We make parts for drone racing pilots and sell them through specialist dealers.
We need a bare frame for a 5-inch first-person-view racing quadcopter; the pilot fits the motors, boards, camera and battery.

1. We expect to sell 2,000 a year. Works cost should stay under $35, so that dealers can sell at about $90.
2. With all its hardware it weighs no more than 80 g. It ships assembled, in a carton with 180 x 180 x 42 mm of room.
3. It carries four motors of 35 g with propeller, each pulling 18 N. Each has four M3 threads on a 16 mm circle, at least three of which must be used, and a shaft end that needs a 6 mm hole.
4. Propellers are 130 mm across. Leave at least 5 mm between tips and 2 mm to any part of the body that stands beside them.
5. The boards weigh 50 g, mount on M3 screws 20 x 20 mm apart and need 22 mm of clear height, mounting nuts included. A 14 mm wide camera sits protected at the nose. Accessories above the boards need four 2 mm holes, 26 x 26 mm apart.
6. The battery weighs 220 g and is held by a strap 20 mm wide and up to 2.5 mm thick. The whole craft weighs 480 g.
7. At full thrust no motor may move more than 0.4 mm against the boards, or the flight tuning suffers.
8. An arm must take a 150 N knock at the motor, from below or from the side, without breaking.
9. Pilots repair a broken arm at the track with one hex key, without taking out the boards. Dealers have little shelf room, so keep the kinds of spare few. Any spare must fit any frame.
10. It flies over dust and damp grass. No screw may work loose in a day's racing.
11. We are a small CNC workshop. There is no money for moulds or dies, and one person assembles with hand tools and a bench press.

## Design

**What the brief asks of the structure**

1. Thrust is the steady load: 18 N at each motor. The battery's share at full throttle is 4 x 18 x 220/480 = 33 N on its strap. The 150 N knock is eight times a motor's thrust, so crashes govern strength and the 0.4 mm limit governs stiffness.

2. The motors stand on a 138 mm square. Propellers of 130 mm then pass with 8 mm between tips. The carton would allow a wider square, but longer arms are heavier and bend more. Over the motor pads the frame measures 162.8 mm each way.

**Arms that can be replaced**

3. A single X-shaped plate would have the fewest joints, but one broken arm would scrap it and the boards would have to come off. I use four separate arms, clamped between a bottom and a middle plate.

4. The arms are flat carbon plate, T700 woven 0/90, with fibres along the shank. Moulding needs tools that we can't buy. Aluminium would put the frame over its mass: about 51 g of carbon plate becomes 51 x 2.8/1.55 = 92 g, and posts and hardware add 19 g.

5. The arms are 6 mm thick. Taking 60 GPa and a mean width of 7.7 mm, the motor rises 18 x 66³/(3 x 60,000 x 139) = 0.21 mm. A 5 mm arm would rise 0.36 mm and leave almost nothing for the plates' own flexing.

6. The shank is about 8.2 mm wide where the root's curve ends, 62 mm from the motor. The 150 N knock from below gives 150 x 62/49 = 190 MPa there, against 700 MPa for the laminate; from the side it gives 150 x 62/67 = 139 MPa. The pad has three motor holes; the fourth would break through the edge of the neck.

**One arm for four corners**

7. Two arms that butt at the centreline would need two screws each, eight in all. Here each pair overlaps in a half lap, with one screw through both 3 mm tongues. Six screws hold the four arms, and the lap passes part of the bending straight across. Turned over, the same arm fits its neighbour's place, so dealers stock one kind.

8. Sheet thickness varies by 0.1 mm either way. The lap is cut midway through whatever sheet is on the machine, so any two arms still lap.

9. A 150 N side knock turns the root with 150 x 73 mm = 11 N m. A screw at 1 N m clamps with about 1/(0.2 x 0.003) = 1,670 N. With friction of 0.1 on two faces, the root holds 2 x 0.1 x 1,670 x 10.25 mm = 3.4 N m, so it will slip. The root holes are therefore reamed to 3.03 mm and the screws act as dowels. With screws of a full 3 mm, the motor then shifts about 0.03/10.25 x 73 = 0.2 mm. Screws 0.07 mm thinner make that 0.7 mm, and a 3.4 mm clearance hole would allow 2.8 mm.

**Battery, strap and boards between thin plates**

10. The battery hangs underneath. On top, its crash loads would run through the posts, and it would cover the boards. The cost is that the craft lands on its battery. A stone can pierce a lithium pack and set it alight, so before release the frame needs a flat skid, strapped on under the pack and shipped in the height that the carton has to spare: 42 - 36.9 = 5.1 mm, or 4.5 mm with every sheet at its thickest. It must pass drop tests with a dummy pack and stay within the 80 - 70 = 10 g that are left. Still to be worked out are its outline for the packs that pilots use, a thickness that stops a stone, and a path for the strap where the ground doesn't wear it through.

11. The three plates are 2 mm quasi-isotropic carbon, because their loads come from several directions. A countersink 1.3 mm deep leaves 0.7 mm under a screw head; 1.5 mm sheet would leave 0.2 mm. The heads stand 0.2 mm proud; those underneath press into the battery's grip pad.

12. Two stiffeners stand on edge between the lower plates. They locate the bottom plate, and their 2 mm noses enter a fork in each arm root and stop the arm with its holes 0.05 mm past the screws. Arches 23 mm wide and 3 mm high let the strap through. They come from offcuts of the arm sheet, so they need no stock of their own.

13. The board screws sit in the middle plate, heads down over the stiffeners. A 4 mm way through the bottom plate and stiffener lets a key reach each one. The stiffener is 6 mm thick there, because the way is 3.25 mm deep and would cut a 2 mm web through.

14. Four aluminium 7075-T6 posts, 5 mm across and 23 mm long, carry the top plate. They stand on 1.5 mm nut flanges, which gives 24.5 mm over the middle plate. The gap between the front pair is 20.5 - 5 = 15.5 mm, for the camera. The centre screw there ends 5.8 mm above the middle plate and leaves 24.5 - 5.8 = 18.7 mm of height over it.

15. Motor wires are taped along the arms. The battery lead is tied to the middle plate's tail, and the aerial to two slots in the top plate. On its way to the tail the lead crosses the rear centre screw, whose thread ends 5.8 mm above the plate and could chafe through to the wire. A card in the carton tells pilots to put a tough sleeve over the lead there.

**Bought parts and locking**

16. All screws are M3 countersunk, class 10.9, with a 2 mm hex socket. Four stainless press nuts sit in the middle plate. The posts jam the arms' outer screws, nylon-insert nuts hold the board screws and the two centre screws, and the top screws get medium threadlocker.

17. In press nuts the centre screws would need fresh threadlocker at every arm change. Instead each has a lock nut in a hexagonal pocket 1 mm deep, which keeps it from turning. A bead of epoxy keeps it in when the screw is out: on 6 x 3.2 x 1 = 19 mm², at 5 MPa, it stands a push of 95 N. These screws are 16 mm long like the outer ones, because 12 mm would end 1.2 mm below the nut's top, inside the ring. At 1 N m they pull with about 1,670 N, less what the ring's drag takes; the weakest class of this nut is proved at 380 x 5.03 = 1,910 N.

**Making**

- Arm: drill, ream, cut the lap and rout in one set-up, then turn over for two lead-ins.
- Bottom and middle plates: rout from both faces. Both are symmetrical from side to side, so turning them changes no coordinate.
- Top plate: rout in one set-up.
- Stiffeners: rout from both faces.
- Posts: knurl while solid, drill, tap, part off, finish the other end and anodise.

**Assembly**

1. Press four nuts into the middle plate. Fit the four board screws and lock nuts, to 0.5 N m.
2. Stand the two centre lock nuts in their nests in the anvil, turn the plate over on to them and press in both stiffeners.
3. Lay the bottom plate on its tabs. Slide in each arm and start its screw before letting go; drive the centre screw once a pair is in.
4. With all four arms in, tighten the six screws to 1 N m.
5. Turn upright, run a bead of epoxy round both centre nuts, screw on the posts and fit the top plate, to 0.5 N m.

To change an arm, take off the battery, unscrew the motor and free its wires, remove the arm's outer screw and the pair's centre screw, and slide the arm out along the body's length.

**Check against the brief**

1. Cost: not costed. Sheet, hardware, machine time and assembly must be priced for 2,000 a year against the $35 before release. Routed flat plate, a single arm shape, offcut stiffeners and standard screws serve it.
2. Mass: not shown for the whole; the estimate is 70 g of the 80 without the skid, which is still to be weighed. Size: 162.8 x 162.8 x 36.9 mm, which meets 180 x 180 x 42 mm without the skid.
3. Motor fit: met, three 3.1 mm holes and a 6.3 mm bore.
4. Propellers: met, 8 mm between tips, 2.6 mm to the top plate and 5.3 mm to the posts.
5. Boards, camera and accessories: met, 24.5 mm clear height, a 15.5 mm camera gap and the 26 mm pattern. The frame has no camera mount; the pilot adds one between the front posts.
6. Battery strap: met, through the 23 x 3 mm arches. The pack's guard against stones is still missing.
7. Motor movement: to be tested. I estimate 0.35 mm for the whole frame with one diagonal pair at full thrust.
8. Knock: the shank meets it; the clamped root and the plates are to be tested.
9. Arm change: met as to key and boards. One 2 mm key turns the frame's own screws, and the centre screw locks in its nut's nylon ring without threadlocker. The motor's screws come with the motor and may need another key, so a card in the carton tells pilots to fit button-head M3 motor screws, which take the same key. A spare thicker than its neighbour goes in more easily with the neighbour's screw eased. That any spare fits any frame isn't shown: the reamed holes have only 0.03 mm of play, so tolerances for the hole spacing in arms and plates must still be worked out.
10. Loosening: to be tested, also after an arm change, when the top plate keeps the post from being turned down freely on the new arm's screw. If that screw then loosens, it needs a lock of its own. The same test must show that the centre nuts stay bonded. Press nuts and posts resist damp, but the steel screws and lock nuts can rust if left wet. They need a protective coating, still to be chosen, that passes the reamed holes and keeps the centre screws' pull below the nuts' 1,910 N.
11. Tooling: met, no moulds or dies.

The weakest point for service is a damaged board screw: the bottom plate and that side's stiffener must come off to replace it. The centre nuts' nylon rings also wear with each arm change. Once a centre screw turns in by hand, its nut must be prised out and a new one glued in.

The model doesn't yet have the skid.

design.py (build123d, millimetres) builds the pieces and their assembly, and ends with product, the parts list, where each made piece names the folder of its shop programs. Its other words: bodies: what moves as one, the first standing still; joins: how the copies of a body hold; joints: a tree, each at 0 in the pose drawn; after: joints that move first; lifted: off the floor for this move; stops: copies that meet at the end of a range; order: each copy with the way it comes from, and how far; show: about six seconds of the product at work; comes_out: pulls right out; yearly: how many are made in a year; spec: the ratings, loads, sizes and flows of such a product; tools: tool points with their payload.

FILE: design.py
"""Five33 the bare carbon frame of a 5-inch racing quadcopter."""

import math

from build123d import *


# The sheet that is ordered and cut is carbon with twill faces. With 60 GPa and 700 MPa along its fibres, a shank breaks
# at 550 N on the motor's pad, rises 0.2 under full thrust, and rings at 250 Hz with its motor.
ARM_STOCK, PLATE_STOCK = "T700 carbon fibre plate, woven 0/90", "T700 carbon fibre plate, quasi-isotropic"
LAMINATE = "phenolic laminate"
PLATE_T, PLATE_TOL = 2, 0.16  # no fit depends on this sheet's thickness
ARM_T, ARM_TOL = 6, 0.1  # the lap lies midway through whatever sheet is cut, so a spare laps with any arm
EDGE_CHAMFER = 0.5
LEAD_IN = 0.3  # on tabs, slots, tongues and root holes

# Layout: x across, y along the body, the nose at -y
MOTOR_XY = 69  # true X, 195 from motor to motor across the middle
POST_X, POST_Y = 10.25, 26  # arm screws and standoffs; the centre screws lie between them
STACK_PITCH = 20  # standard 20 x 20 board pattern, M3

# M3 hardware
M3, M3_PITCH = 3, 0.5
M3_CLOSE, M3_CLEAR = 3.1, 3.4
ROOT_HOLE_D = 3.03  # reamed: the two screws dowel the arm against a side knock
HEAD_D, HEAD_RIM = 6, 0.2  # DIN 7991 head, 90 degrees; its rim stands proud, so that a third of the plate is left under it
KEY_AF, KEY_DEPTH, TIP_CHAMFER = 2, 1.2, 0.3
TIP_CUP_D, TIP_CUP_DEPTH = 1.4, 0.2  # left by thread rolling
KEY_WAY_D = 4  # for a straight driver, through bottom plate and stiffener to each stack screw
ARM_SCREW_L, TOP_SCREW_L = 16, 8  # the centre screws are arm screws too
STACK_SCREW_L = 20
PRESS_NUT_D, PRESS_NUT_H, PRESS_NUT_CHAMFER = 5.6, 1.5, 0.15
PRESS_SEAT_D, PRESS_SHANK_L = 4.25, 1.5  # a KFS2-M3 broaching nut wants a seat of 4.22 to 4.30
PRESS_SEAT_LEAD = 0.2  # small, to leave the flange its bearing; the nut's shank has the full lead-in
PRESS_GRIP = 0.09  # its serrations are 4.68 across and cut into the plate; they are drawn as a plain oversize
THREAD_MOUTH_D = 3.3
LOCK_NUT_AF, LOCK_NUT_HEX_H, LOCK_NUT_H = 5.5, 2.4, 4  # ISO 10511
LOCK_NUT_CROWN_D, LOCK_NUT_CROWN_R, LOCK_NUT_CHAMFER = 5.2, 0.6, 0.45
LOCK_NUT_LIP_D, LOCK_NUT_LIP_T = 3.8, 0.4  # the nylon ring shows inside the crown's lip
NUT_POCKET_DEPTH, NUT_POCKET_PLAY, NUT_POCKET_R = 1, 0.2, 0.5  # keeps a centre screw's lock nut from turning

# Standoff
POST_D, POST_L, POST_CHAMFER = 5, 23, 0.2
KNURL_LAND = 0.8  # left plain at each end
KNURL_TEETH, KNURL_LEAD, KNURL_DEPTH = 18, 96, 0.1  # long diamonds
POST_THREAD_L = 8  # each end
POST_BORE_D = M3 - M3_PITCH  # tap drill, right through

# Stiffener and its slots
WEB_X = POST_X
WEB_H = ARM_T  # clamped between the plates with the arms
WEB_T, WEB_BACK_HALF_L = ARM_T, 14.4  # cut from the arms' sheet; left that thick behind the key ways
END_TAB_Y, END_TAB_L, MID_TAB_L = 17.7, 2.5, 9
END_TABS, MID_TAB = [(-END_TAB_Y, END_TAB_L), (END_TAB_Y, END_TAB_L)], (0, MID_TAB_L)  # place and length
UPPER_TABS, LOWER_TABS = [*END_TABS, MID_TAB], END_TABS
TAB_T, TAB_H = 2, PLATE_T  # tabs and ends are milled to this thickness
TAB_GRIP, TAB_SIDE_PLAY = 0.04, 0.05  # the upper tabs are pressed in lengthwise, so that the stiffeners can't rattle
LOWER_TAB_PLAY = 0.1  # across and along: the bottom plate slides on its tabs, and settles on thick or thin arms
RELIEF_R = 0.5  # the slots' corners are relieved for square tabs
DIP_R, DIP_DEPTH = 0.8, 0.4  # the shoulders dip beside each tab and under the stack screws' heads
WEB_HALF_L, NOSE_CHAMFER = 21.2, 0.7  # each end is a nose that leads into an arm's fork and stops it
STRAP_L, STRAP_H, STRAP_R, STRAP_LEAD = 23, 3, 1, 1  # arch for a 20 wide battery strap, which slides on the bottom plate

# Arm, drawn as the rear right one
ARM_ANGLE = 36  # of the shank, from x
MOTOR_PCD, MOTOR_BORE_D = 16, 6.3  # standard 16 motor pattern, M3
MOTOR_HOLE_ANGLES, NOTCH_ANGLES = (-90, 0, 90), (-45, 45)
LOBE_R, NOTCH_R = 4.4, 5.5
SHANK_INNER = [(14.4, 24.2), (66, 63.3)]  # from root to pad: the edge that faces the other pair
SHANK_OUTER = [(13.5, 34), (69, 73.8)]
ROOT_INNER_R, ROOT_OUTER_R = 21, 20
NECK_INNER_R, NECK_OUTER_R = 12, 40
END_Y = 30.7  # arms and plates end flush here
LAP_HALF, LAP_PLAY = 5, 0.2  # the half lap reaches this far to each side of the centreline
LAP_INNER_Y, LAP_RAMP_L = 21, 1.5  # the tongue's leading edge is ramped, to slide over its neighbour's
FORK_Y, FORK_OUTER_X = 14.8, 13.2
FORK_INNER_X, FORK_PLAY, FORK_FLOOR_R = 7, 0.1, 0.8
FORK_W, FORK_END_Y = TAB_T + FORK_PLAY, WEB_HALF_L + FORK_PLAY / 2  # pushed home on its floor, the arm's holes meet their screws
ROOT_BLEND_R, ROOT_CORNER_R = 2, 0.6

# Bottom and middle plates
WAIST_HALF, EAR_R = 14.3, 6.3
WAIST_BLEND_R, END_BLEND_R = 25, 6
TAIL_R, TAIL_BLEND_R = 11.4, 20
CENTRE_HOLE_D = 9
VENT_CORNERS = [(0, 15.2, 0.8), (4, 21, 0.8), (-4, 21, 0.8)]  # x, y, radius
TIE_X, TIE_W = 3, 2  # slots for cable ties
TAIL_TIE_Y, TAIL_TIE_L = 33.4, 3.6

# Top plate: x, y and radius of the corners of its right half, from nose to tail
TOP_CORNERS = [(0, -29.2, 11), (9.6, -33.7, 3), (15.2, -28.4, 4), (15.2, -17, 15), (16.5, -12, 8), (14.9, -5, 25),
               (14.9, 6, 25), (16.6, 13, 8), (15.2, 19, 15), (14.3, 30.2, 4), (6.1, 30.2, 4), (6.1, 18, 4.5)]
SIDE_WINDOW = [(8.7, 6.3, 0.9), (1.8, 0, 0.9), (8.7, -16.6, 0.9)]
NOSE_WINDOW = [(0, -8.8, 0.8), (5.8, -22.8, 1.8), (-5.8, -22.8, 1.8)]
TOP_TIE_Y, TOP_TIE_L = 11.5, 8
ACCESSORY_PITCH, ACCESSORY_D = 26, 2

# Heights
BOTTOM_Z = HEAD_RIM
ARM_Z = BOTTOM_Z + PLATE_T + ARM_T / 2
MIDDLE_Z = ARM_Z + ARM_T / 2
DECK_Z = MIDDLE_Z + PLATE_T
POST_Z = DECK_Z + PRESS_NUT_H
TOP_Z = POST_Z + POST_L
HEIGHT = TOP_Z + PLATE_T + HEAD_RIM

# Patterns
CORNERS = [(1, -1), (1, 1), (-1, 1), (-1, -1)]  # front right, rear right, rear left, front left
POSTS = [(i * POST_X, j * POST_Y) for i, j in CORNERS]
CENTRES = [(0, -POST_Y), (0, POST_Y)]
ROOT_HOLES = [(0, POST_Y), (POST_X, POST_Y)]
STACK = [(i * STACK_PITCH / 2, j * STACK_PITCH / 2) for i, j in CORNERS]
LOCK_NUTS = [(x, y, DECK_Z) for x, y in STACK] + [(x, y, DECK_Z - NUT_POCKET_DEPTH) for x, y in CENTRES]
ACCESSORY = [(i * ACCESSORY_PITCH / 2, j * ACCESSORY_PITCH / 2) for i, j in CORNERS]
UPPER_SLOTS = [(y, (TAB_T + TAB_SIDE_PLAY, length - TAB_GRIP)) for y, length in UPPER_TABS]  # place, width and length
LOWER_SLOTS = [(y, (TAB_T + LOWER_TAB_PLAY, length + LOWER_TAB_PLAY)) for y, length in LOWER_TABS]
KEY_WAY_Z = WEB_X + TAB_T / 2 - STACK_PITCH / 2  # a stack screw's axis, from the stiffener's outer face
RELIEF_INSET = RELIEF_R / math.sqrt(2)  # a relief reaches just into its corner

# The arm's origin is its centre screw, on the face of the lap; its x runs along the shank, as the fibres do
ARM_PLANE = Plane(Rot(0, 0, -ARM_ANGLE) * Pos(0, -POST_Y, -ARM_T / 2))
OVER = Rot(180, 0, 0)
UPRIGHT = (Align.CENTER, Align.CENTER, Align.MIN)
HANGING = (Align.CENTER, Align.CENTER, Align.MAX)


def on_pad(radius, angle):
    """A point at a radius and an angle from the motor's axis."""
    return MOTOR_XY + radius * math.cos(math.radians(angle)), MOTOR_XY + radius * math.sin(math.radians(angle))


def motor_holes():
    return [on_pad(MOTOR_PCD / 2, angle) for angle in MOTOR_HOLE_ANGLES]


def slot_places(row):
    """The places of a row of slots for each stiffener, by the slots' width and length."""
    return {size: [(side * WEB_X, y) for side in (-1, 1) for y, same in row if same == size] for _, size in row}


def corners_at(sketch, *points):
    """The corners of a sketch that lie nearest to the points."""
    return [sketch.vertices().sort_by_distance((x, y, 0))[0] for x, y in points]


def rounded(corners):
    """A polygon whose corners (x, y, radius) each have their own radius."""
    with BuildSketch() as shape:
        Polygon([(x, y) for x, y, radius in corners], align=None)
        for x, y, radius in corners:
            fillet(corners_at(shape, (x, y)), radius)
    return shape.sketch


def mirrored(corners):
    """The corners of the other side, in the same sense of turn."""
    return [(-x, y, radius) for x, y, radius in reversed(corners) if x]


def tab_slot(width, length):
    """A slot for a square tab, with relieved corners."""
    with BuildSketch() as slot:
        Rectangle(width, length)
        with GridLocations(width - 2 * RELIEF_INSET, length - 2 * RELIEF_INSET, 2, 2):
            Circle(RELIEF_R)
    return slot.sketch


def flare(width, length, radius, lead):
    """The lead-in to a rounded opening in the face z = 0: it closes upward at 45 degrees."""
    with BuildPart() as mouth:
        with BuildSketch(Plane.XY.offset(-lead)):
            RectangleRounded(width + 2 * lead, length + 2 * lead, radius + lead)
        extrude(amount=2 * lead)
        chamfer(mouth.edges().group_by(Axis.Z)[-1], lead)
    return mouth.part


def arm_outline():
    """Tongue, root, tapered shank and three-lobed motor pad."""
    chord = MOTOR_PCD / 2 * math.sin(math.radians(NOTCH_ANGLES[1]))
    notch_radius = chord + math.sqrt((LOBE_R + NOTCH_R) ** 2 - chord ** 2)
    lobes = motor_holes()
    notches = [on_pad(notch_radius, angle) for angle in NOTCH_ANGLES]
    tongue = [(LAP_PLAY - LAP_HALF, END_Y), (LAP_PLAY - LAP_HALF, LAP_INNER_Y)]
    heel, shoulder = (LAP_HALF, LAP_INNER_Y), (LAP_HALF + LAP_PLAY, END_Y)
    fork = [(FORK_INNER_X, FORK_Y), (FORK_OUTER_X, FORK_Y)]
    pad = [lobes[0], notches[0], lobes[1], notches[1], lobes[2]]
    with BuildSketch() as arm:
        Polygon(*tongue, heel, *fork, *SHANK_INNER, *pad, *reversed(SHANK_OUTER), shoulder, align=None)
        with Locations(lobes):
            Circle(LOBE_R)
        with Locations(notches):
            Circle(NOTCH_R, mode=Mode.SUBTRACT)
        fillet(corners_at(arm, SHANK_INNER[1]), NECK_INNER_R)
        fillet(corners_at(arm, SHANK_OUTER[1]), NECK_OUTER_R)
        fillet(corners_at(arm, SHANK_INNER[0]), ROOT_INNER_R)
        fillet(corners_at(arm, SHANK_OUTER[0]), ROOT_OUTER_R)
        fillet(corners_at(arm, heel, shoulder), ROOT_BLEND_R)
        fillet(corners_at(arm, *fork, tongue[1]), ROOT_CORNER_R)
    return arm.sketch


def make_arm():
    """One shape for all four corners: turned over, it laps with its neighbour."""
    with BuildPart() as arm:
        with BuildSketch(ARM_PLANE) as blank:
            add(arm_outline())
            with Locations((WEB_X, FORK_Y)):  # the fork straddles the stiffener's end
                RectangleRounded(FORK_W, 2 * (FORK_END_Y - FORK_Y), FORK_FLOOR_R, mode=Mode.SUBTRACT)
            fillet(corners_at(blank, *[(WEB_X + side * FORK_W / 2, FORK_Y) for side in (-1, 1)]), ROOT_CORNER_R)
        extrude(amount=ARM_T)
        top = ARM_PLANE.offset(ARM_T)
        with BuildSketch(top):  # half lap
            with Locations((0, POST_Y)):
                Rectangle(2 * LAP_HALF, 2 * (POST_Y - FORK_Y))
        extrude(amount=-ARM_T / 2, mode=Mode.SUBTRACT)
        lap = ARM_PLANE.offset(ARM_T / 2)
        with BuildSketch(Plane(lap.location * Plane.YZ.location)):
            ramp_foot = LAP_INNER_Y - LAP_RAMP_L
            Polygon((LAP_INNER_Y + LAP_RAMP_L, 0), (ramp_foot, 0), (ramp_foot, -2 * LEAD_IN), align=None)
        extrude(amount=LAP_HALF, both=True, mode=Mode.SUBTRACT)
        mouths = [face.location * Pos(hole) for face, hole in zip((lap, top), ROOT_HOLES)]
        with Locations(mouths + [ARM_PLANE.location * Pos(hole) * OVER for hole in ROOT_HOLES]):
            CounterSinkHole(ROOT_HOLE_D / 2, ROOT_HOLE_D / 2 + LEAD_IN, ARM_T, counter_sink_angle=90)
        with Locations(top):
            with Locations(motor_holes()):
                Hole(M3_CLOSE / 2)
            with Locations((MOTOR_XY, MOTOR_XY)):
                Hole(MOTOR_BORE_D / 2)
    return arm.part


def body_outline(tail):
    """The outline that both lower plates share: a waist, an ear at each arm screw, and maybe a tail."""
    ends = (-1,) if tail else (-1, 1)
    with BuildSketch() as plate:
        Rectangle(2 * WAIST_HALF, 2 * POST_Y)
        Rectangle(2 * POST_X, 2 * END_Y)
        with Locations(POSTS):
            Circle(EAR_R)
        fillet(corners_at(plate, *[(i * WAIST_HALF, j * (POST_Y - EAR_R)) for i, j in CORNERS]), WAIST_BLEND_R)
        fillet(corners_at(plate, *[(i * (POST_X - EAR_R), j * END_Y) for i in (-1, 1) for j in ends]), END_BLEND_R)
        if tail:
            with Locations((0, POST_Y)):
                Circle(TAIL_R)
            fillet(corners_at(plate, *[(i * POST_X, POST_Y + EAR_R) for i in (-1, 1)]), TAIL_BLEND_R)
    return plate.sketch


def body_windows():
    """The round opening and the two vents of a lower plate."""
    with BuildSketch() as windows:
        Circle(CENTRE_HOLE_D / 2)
        with PolarLocations(0, 2):
            add(rounded(VENT_CORNERS))
    return windows.sketch


def tab_slots(row):
    """The slots for the stiffeners' tabs, cut upward from the face that they enter, with their lead-ins."""
    with BuildPart() as slots:
        for (width, length), places in slot_places(row).items():
            with BuildSketch():
                with Locations(places):
                    add(tab_slot(width, length))
            extrude(amount=PLATE_T)
            with Locations(places):
                add(flare(width, length, LEAD_IN, LEAD_IN))
    return slots.part


def tie_slots(y, length):
    """A pair of slots for a cable tie."""
    with BuildSketch() as slots:
        with Locations((-TIE_X, y), (TIE_X, y)):
            SlotOverall(length, TIE_W, rotation=90)
    return slots.sketch


def make_bottom_plate():
    """Clamps the arm roots from below; the battery lies against it, and its strap runs round both chamfers."""
    with BuildPart() as plate:
        with BuildSketch():
            add(body_outline(tail=False))  # both ends alike
        extrude(amount=PLATE_T)
        underside, *_, top = plate.edges().group_by(Axis.Z)
        chamfer(underside + top, EDGE_CHAMFER)
        with BuildSketch():  # openings as in the middle plate
            add(body_windows())
        extrude(amount=PLATE_T, mode=Mode.SUBTRACT)
        with Locations(Pos(0, 0, PLATE_T) * OVER):
            add(tab_slots(LOWER_SLOTS), mode=Mode.SUBTRACT)
        with Locations(STACK):
            Hole(KEY_WAY_D / 2)
        with Locations([Pos(at) * OVER for at in POSTS + CENTRES]):  # heads sunk under the battery's grip pad
            CounterSinkHole(M3_CLEAR / 2, HEAD_D / 2, counter_sink_angle=90)
    return plate.part


def make_middle_plate():
    """Carries the press nuts and the stack screws; the battery lead is tied to its tail."""
    with BuildPart() as plate:
        with BuildSketch():
            add(body_outline(tail=True))
        extrude(amount=PLATE_T)
        underside, *_, top = plate.edges().group_by(Axis.Z)
        chamfer(underside + top, EDGE_CHAMFER)
        with BuildSketch():
            add([body_windows(), tie_slots(TAIL_TIE_Y, TAIL_TIE_L)])
        extrude(amount=PLATE_T, mode=Mode.SUBTRACT)
        add(tab_slots(UPPER_SLOTS), mode=Mode.SUBTRACT)
        with Locations([(x, y, PLATE_T) for x, y in POSTS]):
            CounterSinkHole(PRESS_SEAT_D / 2, PRESS_SEAT_D / 2 + PRESS_SEAT_LEAD, counter_sink_angle=90)
        with BuildSketch(Plane.XY.offset(PLATE_T)) as pockets:  # for the centre screws' lock nuts
            with Locations(CENTRES):
                RegularPolygon((LOCK_NUT_AF + NUT_POCKET_PLAY) / 2, 6, major_radius=False)
            fillet(pockets.vertices(), NUT_POCKET_R)
        extrude(amount=-NUT_POCKET_DEPTH, mode=Mode.SUBTRACT)
        with Locations(CENTRES):
            Hole(M3_CLOSE / 2)
        with Locations([Pos(at) * OVER for at in STACK]):  # heads sunk over the stiffeners
            CounterSinkHole(M3_CLEAR / 2, HEAD_D / 2, counter_sink_angle=90)
    return plate.part


def top_outline():
    return rounded(TOP_CORNERS + mirrored(TOP_CORNERS))


def top_windows():
    with BuildSketch() as windows:
        add([rounded(SIDE_WINDOW), rounded(mirrored(SIDE_WINDOW)), rounded(NOSE_WINDOW), tie_slots(TOP_TIE_Y, TOP_TIE_L)])
    return windows.sketch


def make_top_plate():
    """Guards the boards and the camera, and ties the standoffs together."""
    with BuildPart() as plate:
        with BuildSketch():
            add(top_outline())
            add(top_windows(), mode=Mode.SUBTRACT)
        extrude(amount=PLATE_T)
        with Locations((0, 0, PLATE_T)):
            with Locations(ACCESSORY):
                Hole(ACCESSORY_D / 2)
            with Locations(POSTS):
                CounterSinkHole(M3_CLEAR / 2, HEAD_D / 2, counter_sink_angle=90)
    return plate.part


def stiffener_outline():
    """A bridge over the strap, with three tabs on its upper edge and one under each foot."""
    dip_y = WEB_H / 2 + DIP_R - DIP_DEPTH
    dip_from, dip_to = MID_TAB_L / 2 + DIP_R, (STACK_PITCH + HEAD_D) / 2
    with BuildSketch() as web:
        Rectangle(2 * WEB_HALF_L, WEB_H)
        for edge, tabs in ((1, UPPER_TABS), (-1, LOWER_TABS)):
            for x, length in tabs:
                with Locations((x, edge * (WEB_H + TAB_H) / 2)):
                    Rectangle(length + DIP_R, TAB_H)
                with Locations((x, edge * (dip_y + TAB_H / 2))), GridLocations(length + 2 * DIP_R, 0, 2, 1):
                    SlotCenterToCenter(TAB_H, 2 * DIP_R, rotation=90, mode=Mode.SUBTRACT)
        with Locations((0, dip_y)), GridLocations(dip_from + dip_to, 0, 2, 1):
            SlotCenterToCenter(dip_to - dip_from, 2 * DIP_R, mode=Mode.SUBTRACT)
        lower_tips, *_, upper_tips = web.vertices().group_by(Axis.Y)
        chamfer(lower_tips + upper_tips, LEAD_IN)
        with Locations((0, -WEB_H / 2)):
            RectangleRounded(STRAP_L, 2 * STRAP_H, STRAP_R, mode=Mode.SUBTRACT)
    return web.sketch


def make_stiffener():
    """Lies on its outer face as it is cut. Pressed into the middle plate, it locates the bottom plate and guides the arms."""
    with BuildPart() as web:
        with BuildSketch():
            add(stiffener_outline())
        extrude(amount=WEB_T)
        with BuildSketch(Plane.XY.offset(TAB_T)):
            Rectangle(2 * WEB_HALF_L, WEB_H + 2 * TAB_H)
            Rectangle(2 * WEB_BACK_HALF_L, WEB_H, mode=Mode.SUBTRACT)
        extrude(amount=WEB_T, mode=Mode.SUBTRACT)
        front_nose, *_, rear_nose = web.edges().filter_by(Axis.Y).group_by(Axis.X)
        chamfer(front_nose + rear_nose, NOSE_CHAMFER)
        with Locations(Pos(0, -WEB_H / 2, 0), Pos(0, -WEB_H / 2, WEB_T) * OVER):
            add(flare(STRAP_L, 2 * STRAP_H, STRAP_R, STRAP_LEAD), mode=Mode.SUBTRACT)
        with BuildSketch(Plane.XZ):
            with GridLocations(STACK_PITCH, 0, 2, 1):
                SlotCenterToCenter(2 * KEY_WAY_Z, KEY_WAY_D, rotation=90)
        extrude(amount=WEB_H, both=True, mode=Mode.SUBTRACT)
    return web.part


def knurl_groove(lefthand):
    """One V-groove of the standoff's knurl, from z = 0 upward."""
    with BuildPart() as groove:
        with BuildLine():
            Helix(KNURL_LEAD, POST_L - 2 * KNURL_LAND, POST_D / 2, lefthand=lefthand)
        with BuildSketch():
            with Locations((POST_D / 2 + KNURL_DEPTH, 0)):
                RegularPolygon(2 * KNURL_DEPTH, 4)
        sweep(is_frenet=True)
    return groove.part


def make_standoff():
    """Diamond knurled between two plain lands, and tapped M3 from both ends."""
    with BuildPart() as post:
        Cylinder(POST_D / 2, POST_L, align=UPRIGHT)
        chamfer(post.edges().filter_by(GeomType.CIRCLE), POST_CHAMFER)
        Hole(POST_BORE_D / 2, POST_L)
        with Locations((0, 0, POST_L), OVER):
            CounterSinkHole(M3 / 2, THREAD_MOUTH_D / 2, POST_THREAD_L, counter_sink_angle=90)
        for lefthand, side in ((False, 1), (True, -1)):
            with Locations((0, 0, KNURL_LAND)), PolarLocations(0, KNURL_TEETH, side * 90 / KNURL_TEETH):
                add(knurl_groove(lefthand), mode=Mode.SUBTRACT)
    return post.part


def make_screw(length):
    """DIN 7991 M3, its head's face on z = 0."""
    with BuildPart() as screw:
        Cylinder(HEAD_D / 2, HEAD_RIM, align=HANGING)
        with Locations((0, 0, -HEAD_RIM)):
            Cone(M3 / 2, HEAD_D / 2, (HEAD_D - M3) / 2, align=HANGING)
        Cylinder(M3 / 2, length, align=HANGING)
        chamfer(screw.edges().group_by(Axis.Z)[0], TIP_CHAMFER)
        with Locations((0, 0, -length)):
            Cone(TIP_CUP_D / 2, 0, TIP_CUP_DEPTH, align=UPRIGHT, mode=Mode.SUBTRACT)
        with BuildSketch():
            RegularPolygon(KEY_AF / 2, 6, major_radius=False)
        extrude(amount=-KEY_DEPTH, mode=Mode.SUBTRACT)
    return screw.part


def make_press_nut():
    """Its flange stands on z = 0, its serrated shank points down."""
    with BuildPart() as nut:
        Cylinder(PRESS_NUT_D / 2, PRESS_NUT_H, align=UPRIGHT)
        Cylinder((PRESS_SEAT_D + PRESS_GRIP) / 2, PRESS_SHANK_L, align=HANGING)
        chamfer(nut.edges().group_by(Axis.Z)[0], LEAD_IN)
        chamfer(nut.edges().group_by(Axis.Z)[-1], PRESS_NUT_CHAMFER)
        with Locations((0, 0, PRESS_NUT_H), Pos(0, 0, -PRESS_SHANK_L) * OVER):
            CounterSinkHole(M3 / 2, THREAD_MOUTH_D / 2, counter_sink_angle=90)
    return nut.part


def make_lock_nut():
    """ISO 10511 M3: a hexagon under the rolled crown that holds the nylon ring."""
    with BuildPart() as nut:
        with BuildSketch():
            RegularPolygon(LOCK_NUT_AF / 2, 6, major_radius=False)
        extrude(amount=LOCK_NUT_HEX_H)
        with BuildPart(mode=Mode.INTERSECT) as blank:
            Cylinder(LOCK_NUT_AF / 2 + LOCK_NUT_CHAMFER, LOCK_NUT_HEX_H, align=UPRIGHT)
            chamfer(blank.edges().filter_by(GeomType.CIRCLE), LOCK_NUT_CHAMFER)
        Cylinder(LOCK_NUT_CROWN_D / 2, LOCK_NUT_H, align=UPRIGHT)
        fillet(nut.edges().group_by(Axis.Z)[-1], LOCK_NUT_CROWN_R)
        with Locations((0, 0, LOCK_NUT_H)):
            CounterBoreHole(M3 / 2, LOCK_NUT_LIP_D / 2, LOCK_NUT_LIP_T)
    return nut.part


if __name__ == "__main__":
    arm, stiffener, standoff = make_arm(), make_stiffener(), make_standoff()
    press_nut, lock_nut = make_press_nut(), make_lock_nut()
    arm_screw = make_screw(ARM_SCREW_L)
    stack_screw, top_screw = make_screw(STACK_SCREW_L), make_screw(TOP_SCREW_L)
    along_shank, on_edge = Rot(0, 0, ARM_ANGLE), Pos(-WEB_X - TAB_T / 2, 0, 0) * Plane.YZ.location
    assembly = Compound(children=[
        Location((0, 0, BOTTOM_Z)) * make_bottom_plate(),  # Bottom plate-1
        Location((0, 0, MIDDLE_Z)) * make_middle_plate(),  # Middle plate-1
        Location((0, 0, TOP_Z)) * make_top_plate(),  # Top plate-1
        Location((0, -POST_Y, ARM_Z), (180, 0, 0)) * along_shank * arm,  # Arm-1
        Location((0, POST_Y, ARM_Z)) * along_shank * arm,  # Arm-2
        Location((0, POST_Y, ARM_Z), (0, 180, 0)) * along_shank * arm,  # Arm-3
        Location((0, -POST_Y, ARM_Z), (0, 0, 180)) * along_shank * arm,  # Arm-4
        *[Location((0, 0, ARM_Z), (0, 0, turn)) * on_edge * stiffener for turn in (180, 0)],  # Stiffener
        *[Location((x, y, POST_Z)) * standoff for x, y in POSTS],  # Standoff
        *[Location((x, y, DECK_Z)) * press_nut for x, y in POSTS],  # Press nut
        *[Location((x, y, 0)) * OVER * arm_screw for x, y in POSTS + CENTRES],  # Arm screw
        *[Location((x, y, MIDDLE_Z - HEAD_RIM)) * OVER * stack_screw for x, y in STACK],  # Stack screw
        *[Location((x, y, z)) * lock_nut for x, y, z in LOCK_NUTS],  # Lock nut
        *[Location((x, y, HEIGHT)) * top_screw for x, y in POSTS],  # Top screw
    ])


def copies(name, count):
    return [f"{name}-{n}" for n in range(1, count + 1)]


def tapped(start, end):
    return {"male": False, "d": M3, "pitch": M3_PITCH, "from": [0, 0, start], "to": [0, 0, end]}


def laminate(folder, stock):
    return {"folder": folder, "stock": stock, "material": LAMINATE, "finish": CARBON}


def socket_screw(length, finish):
    return {"bought": f"countersunk socket screw DIN 7991 M3x{length}, class 10.9", "material": "alloy steel 42CrMo4", "finish": finish,
            "threads": [{**tapped(-HEAD_RIM - (HEAD_D - M3) / 2, -length), "male": True}]}


def arm_pair(first, second, centre_screw, way):
    """Each arm slides home between the plates, and gets its screw before it is let go."""
    steps = [step for n in (first, second) for step in ({"put": [f"Arm-{n}"], "from": way, "travel": ARM_OUT},
                                                        {"put": [f"Arm screw-{n}"], "from": DOWN, "travel": 20})]
    return [*steps, {"put": [centre_screw], "from": DOWN, "travel": 20}]


UP, DOWN, FRONT, REAR = [0, 0, 1], [0, 0, -1], [0, -1, 0], [0, 1, 0]
CARBON, DARK_STEEL = "#26282a plastic", "#585a58 steel"
ARM_SCREW_OUT = 360 * ARM_SCREW_L / M3_PITCH
SCREWS_OUT = {"arm screw": ARM_SCREW_OUT, "centre screw": ARM_SCREW_OUT}
ARM_OUT = 50
THRUST = 18  # newtons from each 2207 motor at full throttle
MOTOR_KG, BATTERY_KG, BOARDS_KG, FLYING_KG = 0.035, 0.22, 0.05, 0.48  # a motor with its propeller; the whole craft
STRAP_PULL = 4 * THRUST * BATTERY_KG / FLYING_KG  # newtons, at full throttle
MOTOR_SEATS = {arm: [i * MOTOR_XY, j * MOTOR_XY, MIDDLE_Z] for arm, (i, j) in zip(copies("Arm", 4), CORNERS)}

product = {
    "name": "Five33 racing quadcopter frame",
    "yearly": 2000,
    "pieces": {
        "Bottom plate": laminate("bottom_plate", PLATE_STOCK),
        "Middle plate": laminate("middle_plate", PLATE_STOCK),
        "Top plate": laminate("top_plate", PLATE_STOCK),
        "Arm": laminate("arm", ARM_STOCK),
        "Stiffener": laminate("stiffener", ARM_STOCK),
        "Standoff": {"folder": "standoff", "material": "aluminium 7075-T6", "finish": "black anodised",
                     "threads": [tapped(0, POST_THREAD_L), tapped(POST_L, POST_L - POST_THREAD_L)]},
        "Press nut": {"bought": "broaching press nut KFS2-M3, serrated shank", "material": "stainless steel 303", "finish": "stainless steel",
                      "grams": 0.3, "threads": [tapped(PRESS_NUT_H, -PRESS_SHANK_L)]},
        "Arm screw": socket_screw(ARM_SCREW_L, DARK_STEEL),
        "Stack screw": socket_screw(STACK_SCREW_L, "#85857f steel"),
        "Lock nut": {"bought": "ISO10511 M3", "finish": "blackened steel", "threads": [tapped(0, LOCK_NUT_H - LOCK_NUT_LIP_T)]},
        "Top screw": socket_screw(TOP_SCREW_L, DARK_STEEL),
    },
    # The kit is sold without motors, boards or cables: it has no drives, and nothing in it moves in flight.
    # The arm is clamped, so it has no play between the plates; a tight one needs its neighbour's screw eased
    "bodies": {"frame": ["Bottom plate-1", "Lock nut-5"], "front right arm": ["Arm-1"], "arm screw": ["Arm screw-1"],
               "centre screw": ["Arm screw-5"]},
    "joints": [
        {"name": "arm screw", "type": "screw", "on": "frame", "moves": "arm screw", "at": [*POSTS[0], 0], "axis": DOWN,
         "pitch": M3_PITCH, "range": [0, ARM_SCREW_OUT], "comes_out": True, "lifted": True},
        {"name": "centre screw", "type": "screw", "on": "frame", "moves": "centre screw", "at": [*CENTRES[0], 0], "axis": DOWN,
         "pitch": M3_PITCH, "range": [0, ARM_SCREW_OUT], "comes_out": True, "lifted": True},
        {"name": "arm change", "type": "slide", "on": "frame", "moves": "front right arm", "at": [*POSTS[0], ARM_Z], "axis": FRONT,
         "range": [0, ARM_OUT], "comes_out": True, "lifted": True, "after": SCREWS_OUT},
    ],
    "stops": [{"joint": "arm change", "at": 0, "between": ["Arm-1", "Stiffener-1"]}],
    "show": [
        {"move": SCREWS_OUT, "seconds": 1.5},
        {"move": {"arm change": ARM_OUT}, "seconds": 1.5},
        {"move": {"arm change": 0}, "seconds": 1.5},
        {"move": {"arm screw": 0, "centre screw": 0}, "seconds": 1.5},
    ],
    "tools": [
        *[{"on": arm, "at": seat, "payload_kg": MOTOR_KG} for arm, seat in MOTOR_SEATS.items()],
        {"on": "Middle plate-1", "at": [0, 0, DECK_Z + LOCK_NUT_H], "payload_kg": BOARDS_KG},
        {"on": "Bottom plate-1", "at": [0, 0, BOTTOM_Z], "payload_kg": BATTERY_KG},
    ],
    # Arm and centre screws are tightened to 1 N m once all four arms are in, stack and top screws to 0.5.
    # The standoffs lock the outer arm screws as jam nuts, and nylon rings the stack and centre screws;
    # the top screws take medium threadlocker and the centre nuts a bead of epoxy, which are not listed as joins
    "joins": [*[[nut, "Middle plate-1", "press"] for nut in copies("Press nut", 4)],
              *[[web, "Middle plate-1", "press"] for web in copies("Stiffener", 2)]],
    "order": [
        {"put": ["Middle plate-1"]},
        {"put": copies("Press nut", 4), "from": UP, "travel": 10},
        {"put": copies("Stack screw", 4), "from": DOWN, "travel": 25},
        {"put": copies("Lock nut", 4), "from": UP, "travel": 25},
        # The centre screws' nuts wait in nests in the anvil, which hold them in their pockets
        {"put": copies("Lock nut", 6)[4:], "from": UP, "travel": 10},
        # The deck now lies upside down on an anvil that backs it beside each slot; all that follows is pressed and driven from above
        {"put": copies("Stiffener", 2), "from": DOWN, "travel": 10},
        # The bottom plate only lies on its tabs, and its screws stay a turn loose, so that a thick arm can lift it
        {"put": ["Bottom plate-1"], "from": DOWN, "travel": 10},
        *arm_pair(1, 4, "Arm screw-5", FRONT),
        *arm_pair(3, 2, "Arm screw-6", REAR),
        # Upright again
        {"put": copies("Standoff", 4), "from": UP, "travel": 25},
        {"put": ["Top plate-1"], "from": UP, "travel": 15},
        {"put": copies("Top screw", 4), "from": UP, "travel": 15},
    ],
    "spec": {
        "size": [2 * (MOTOR_XY + MOTOR_PCD / 2 + LOBE_R)] * 2 + [HEIGHT],
        "grams": 70,
        "mates": [["Middle plate-1", f"holes {STACK_PITCH}"], ["Arm-1", f"PCD {MOTOR_PCD}"]],
        "loads": [*[{"on": arm, "newtons": THRUST, "way": UP, "at": seat} for arm, seat in MOTOR_SEATS.items()],
                  {"on": "Bottom plate-1", "newtons": STRAP_PULL, "way": DOWN}],
    },
}
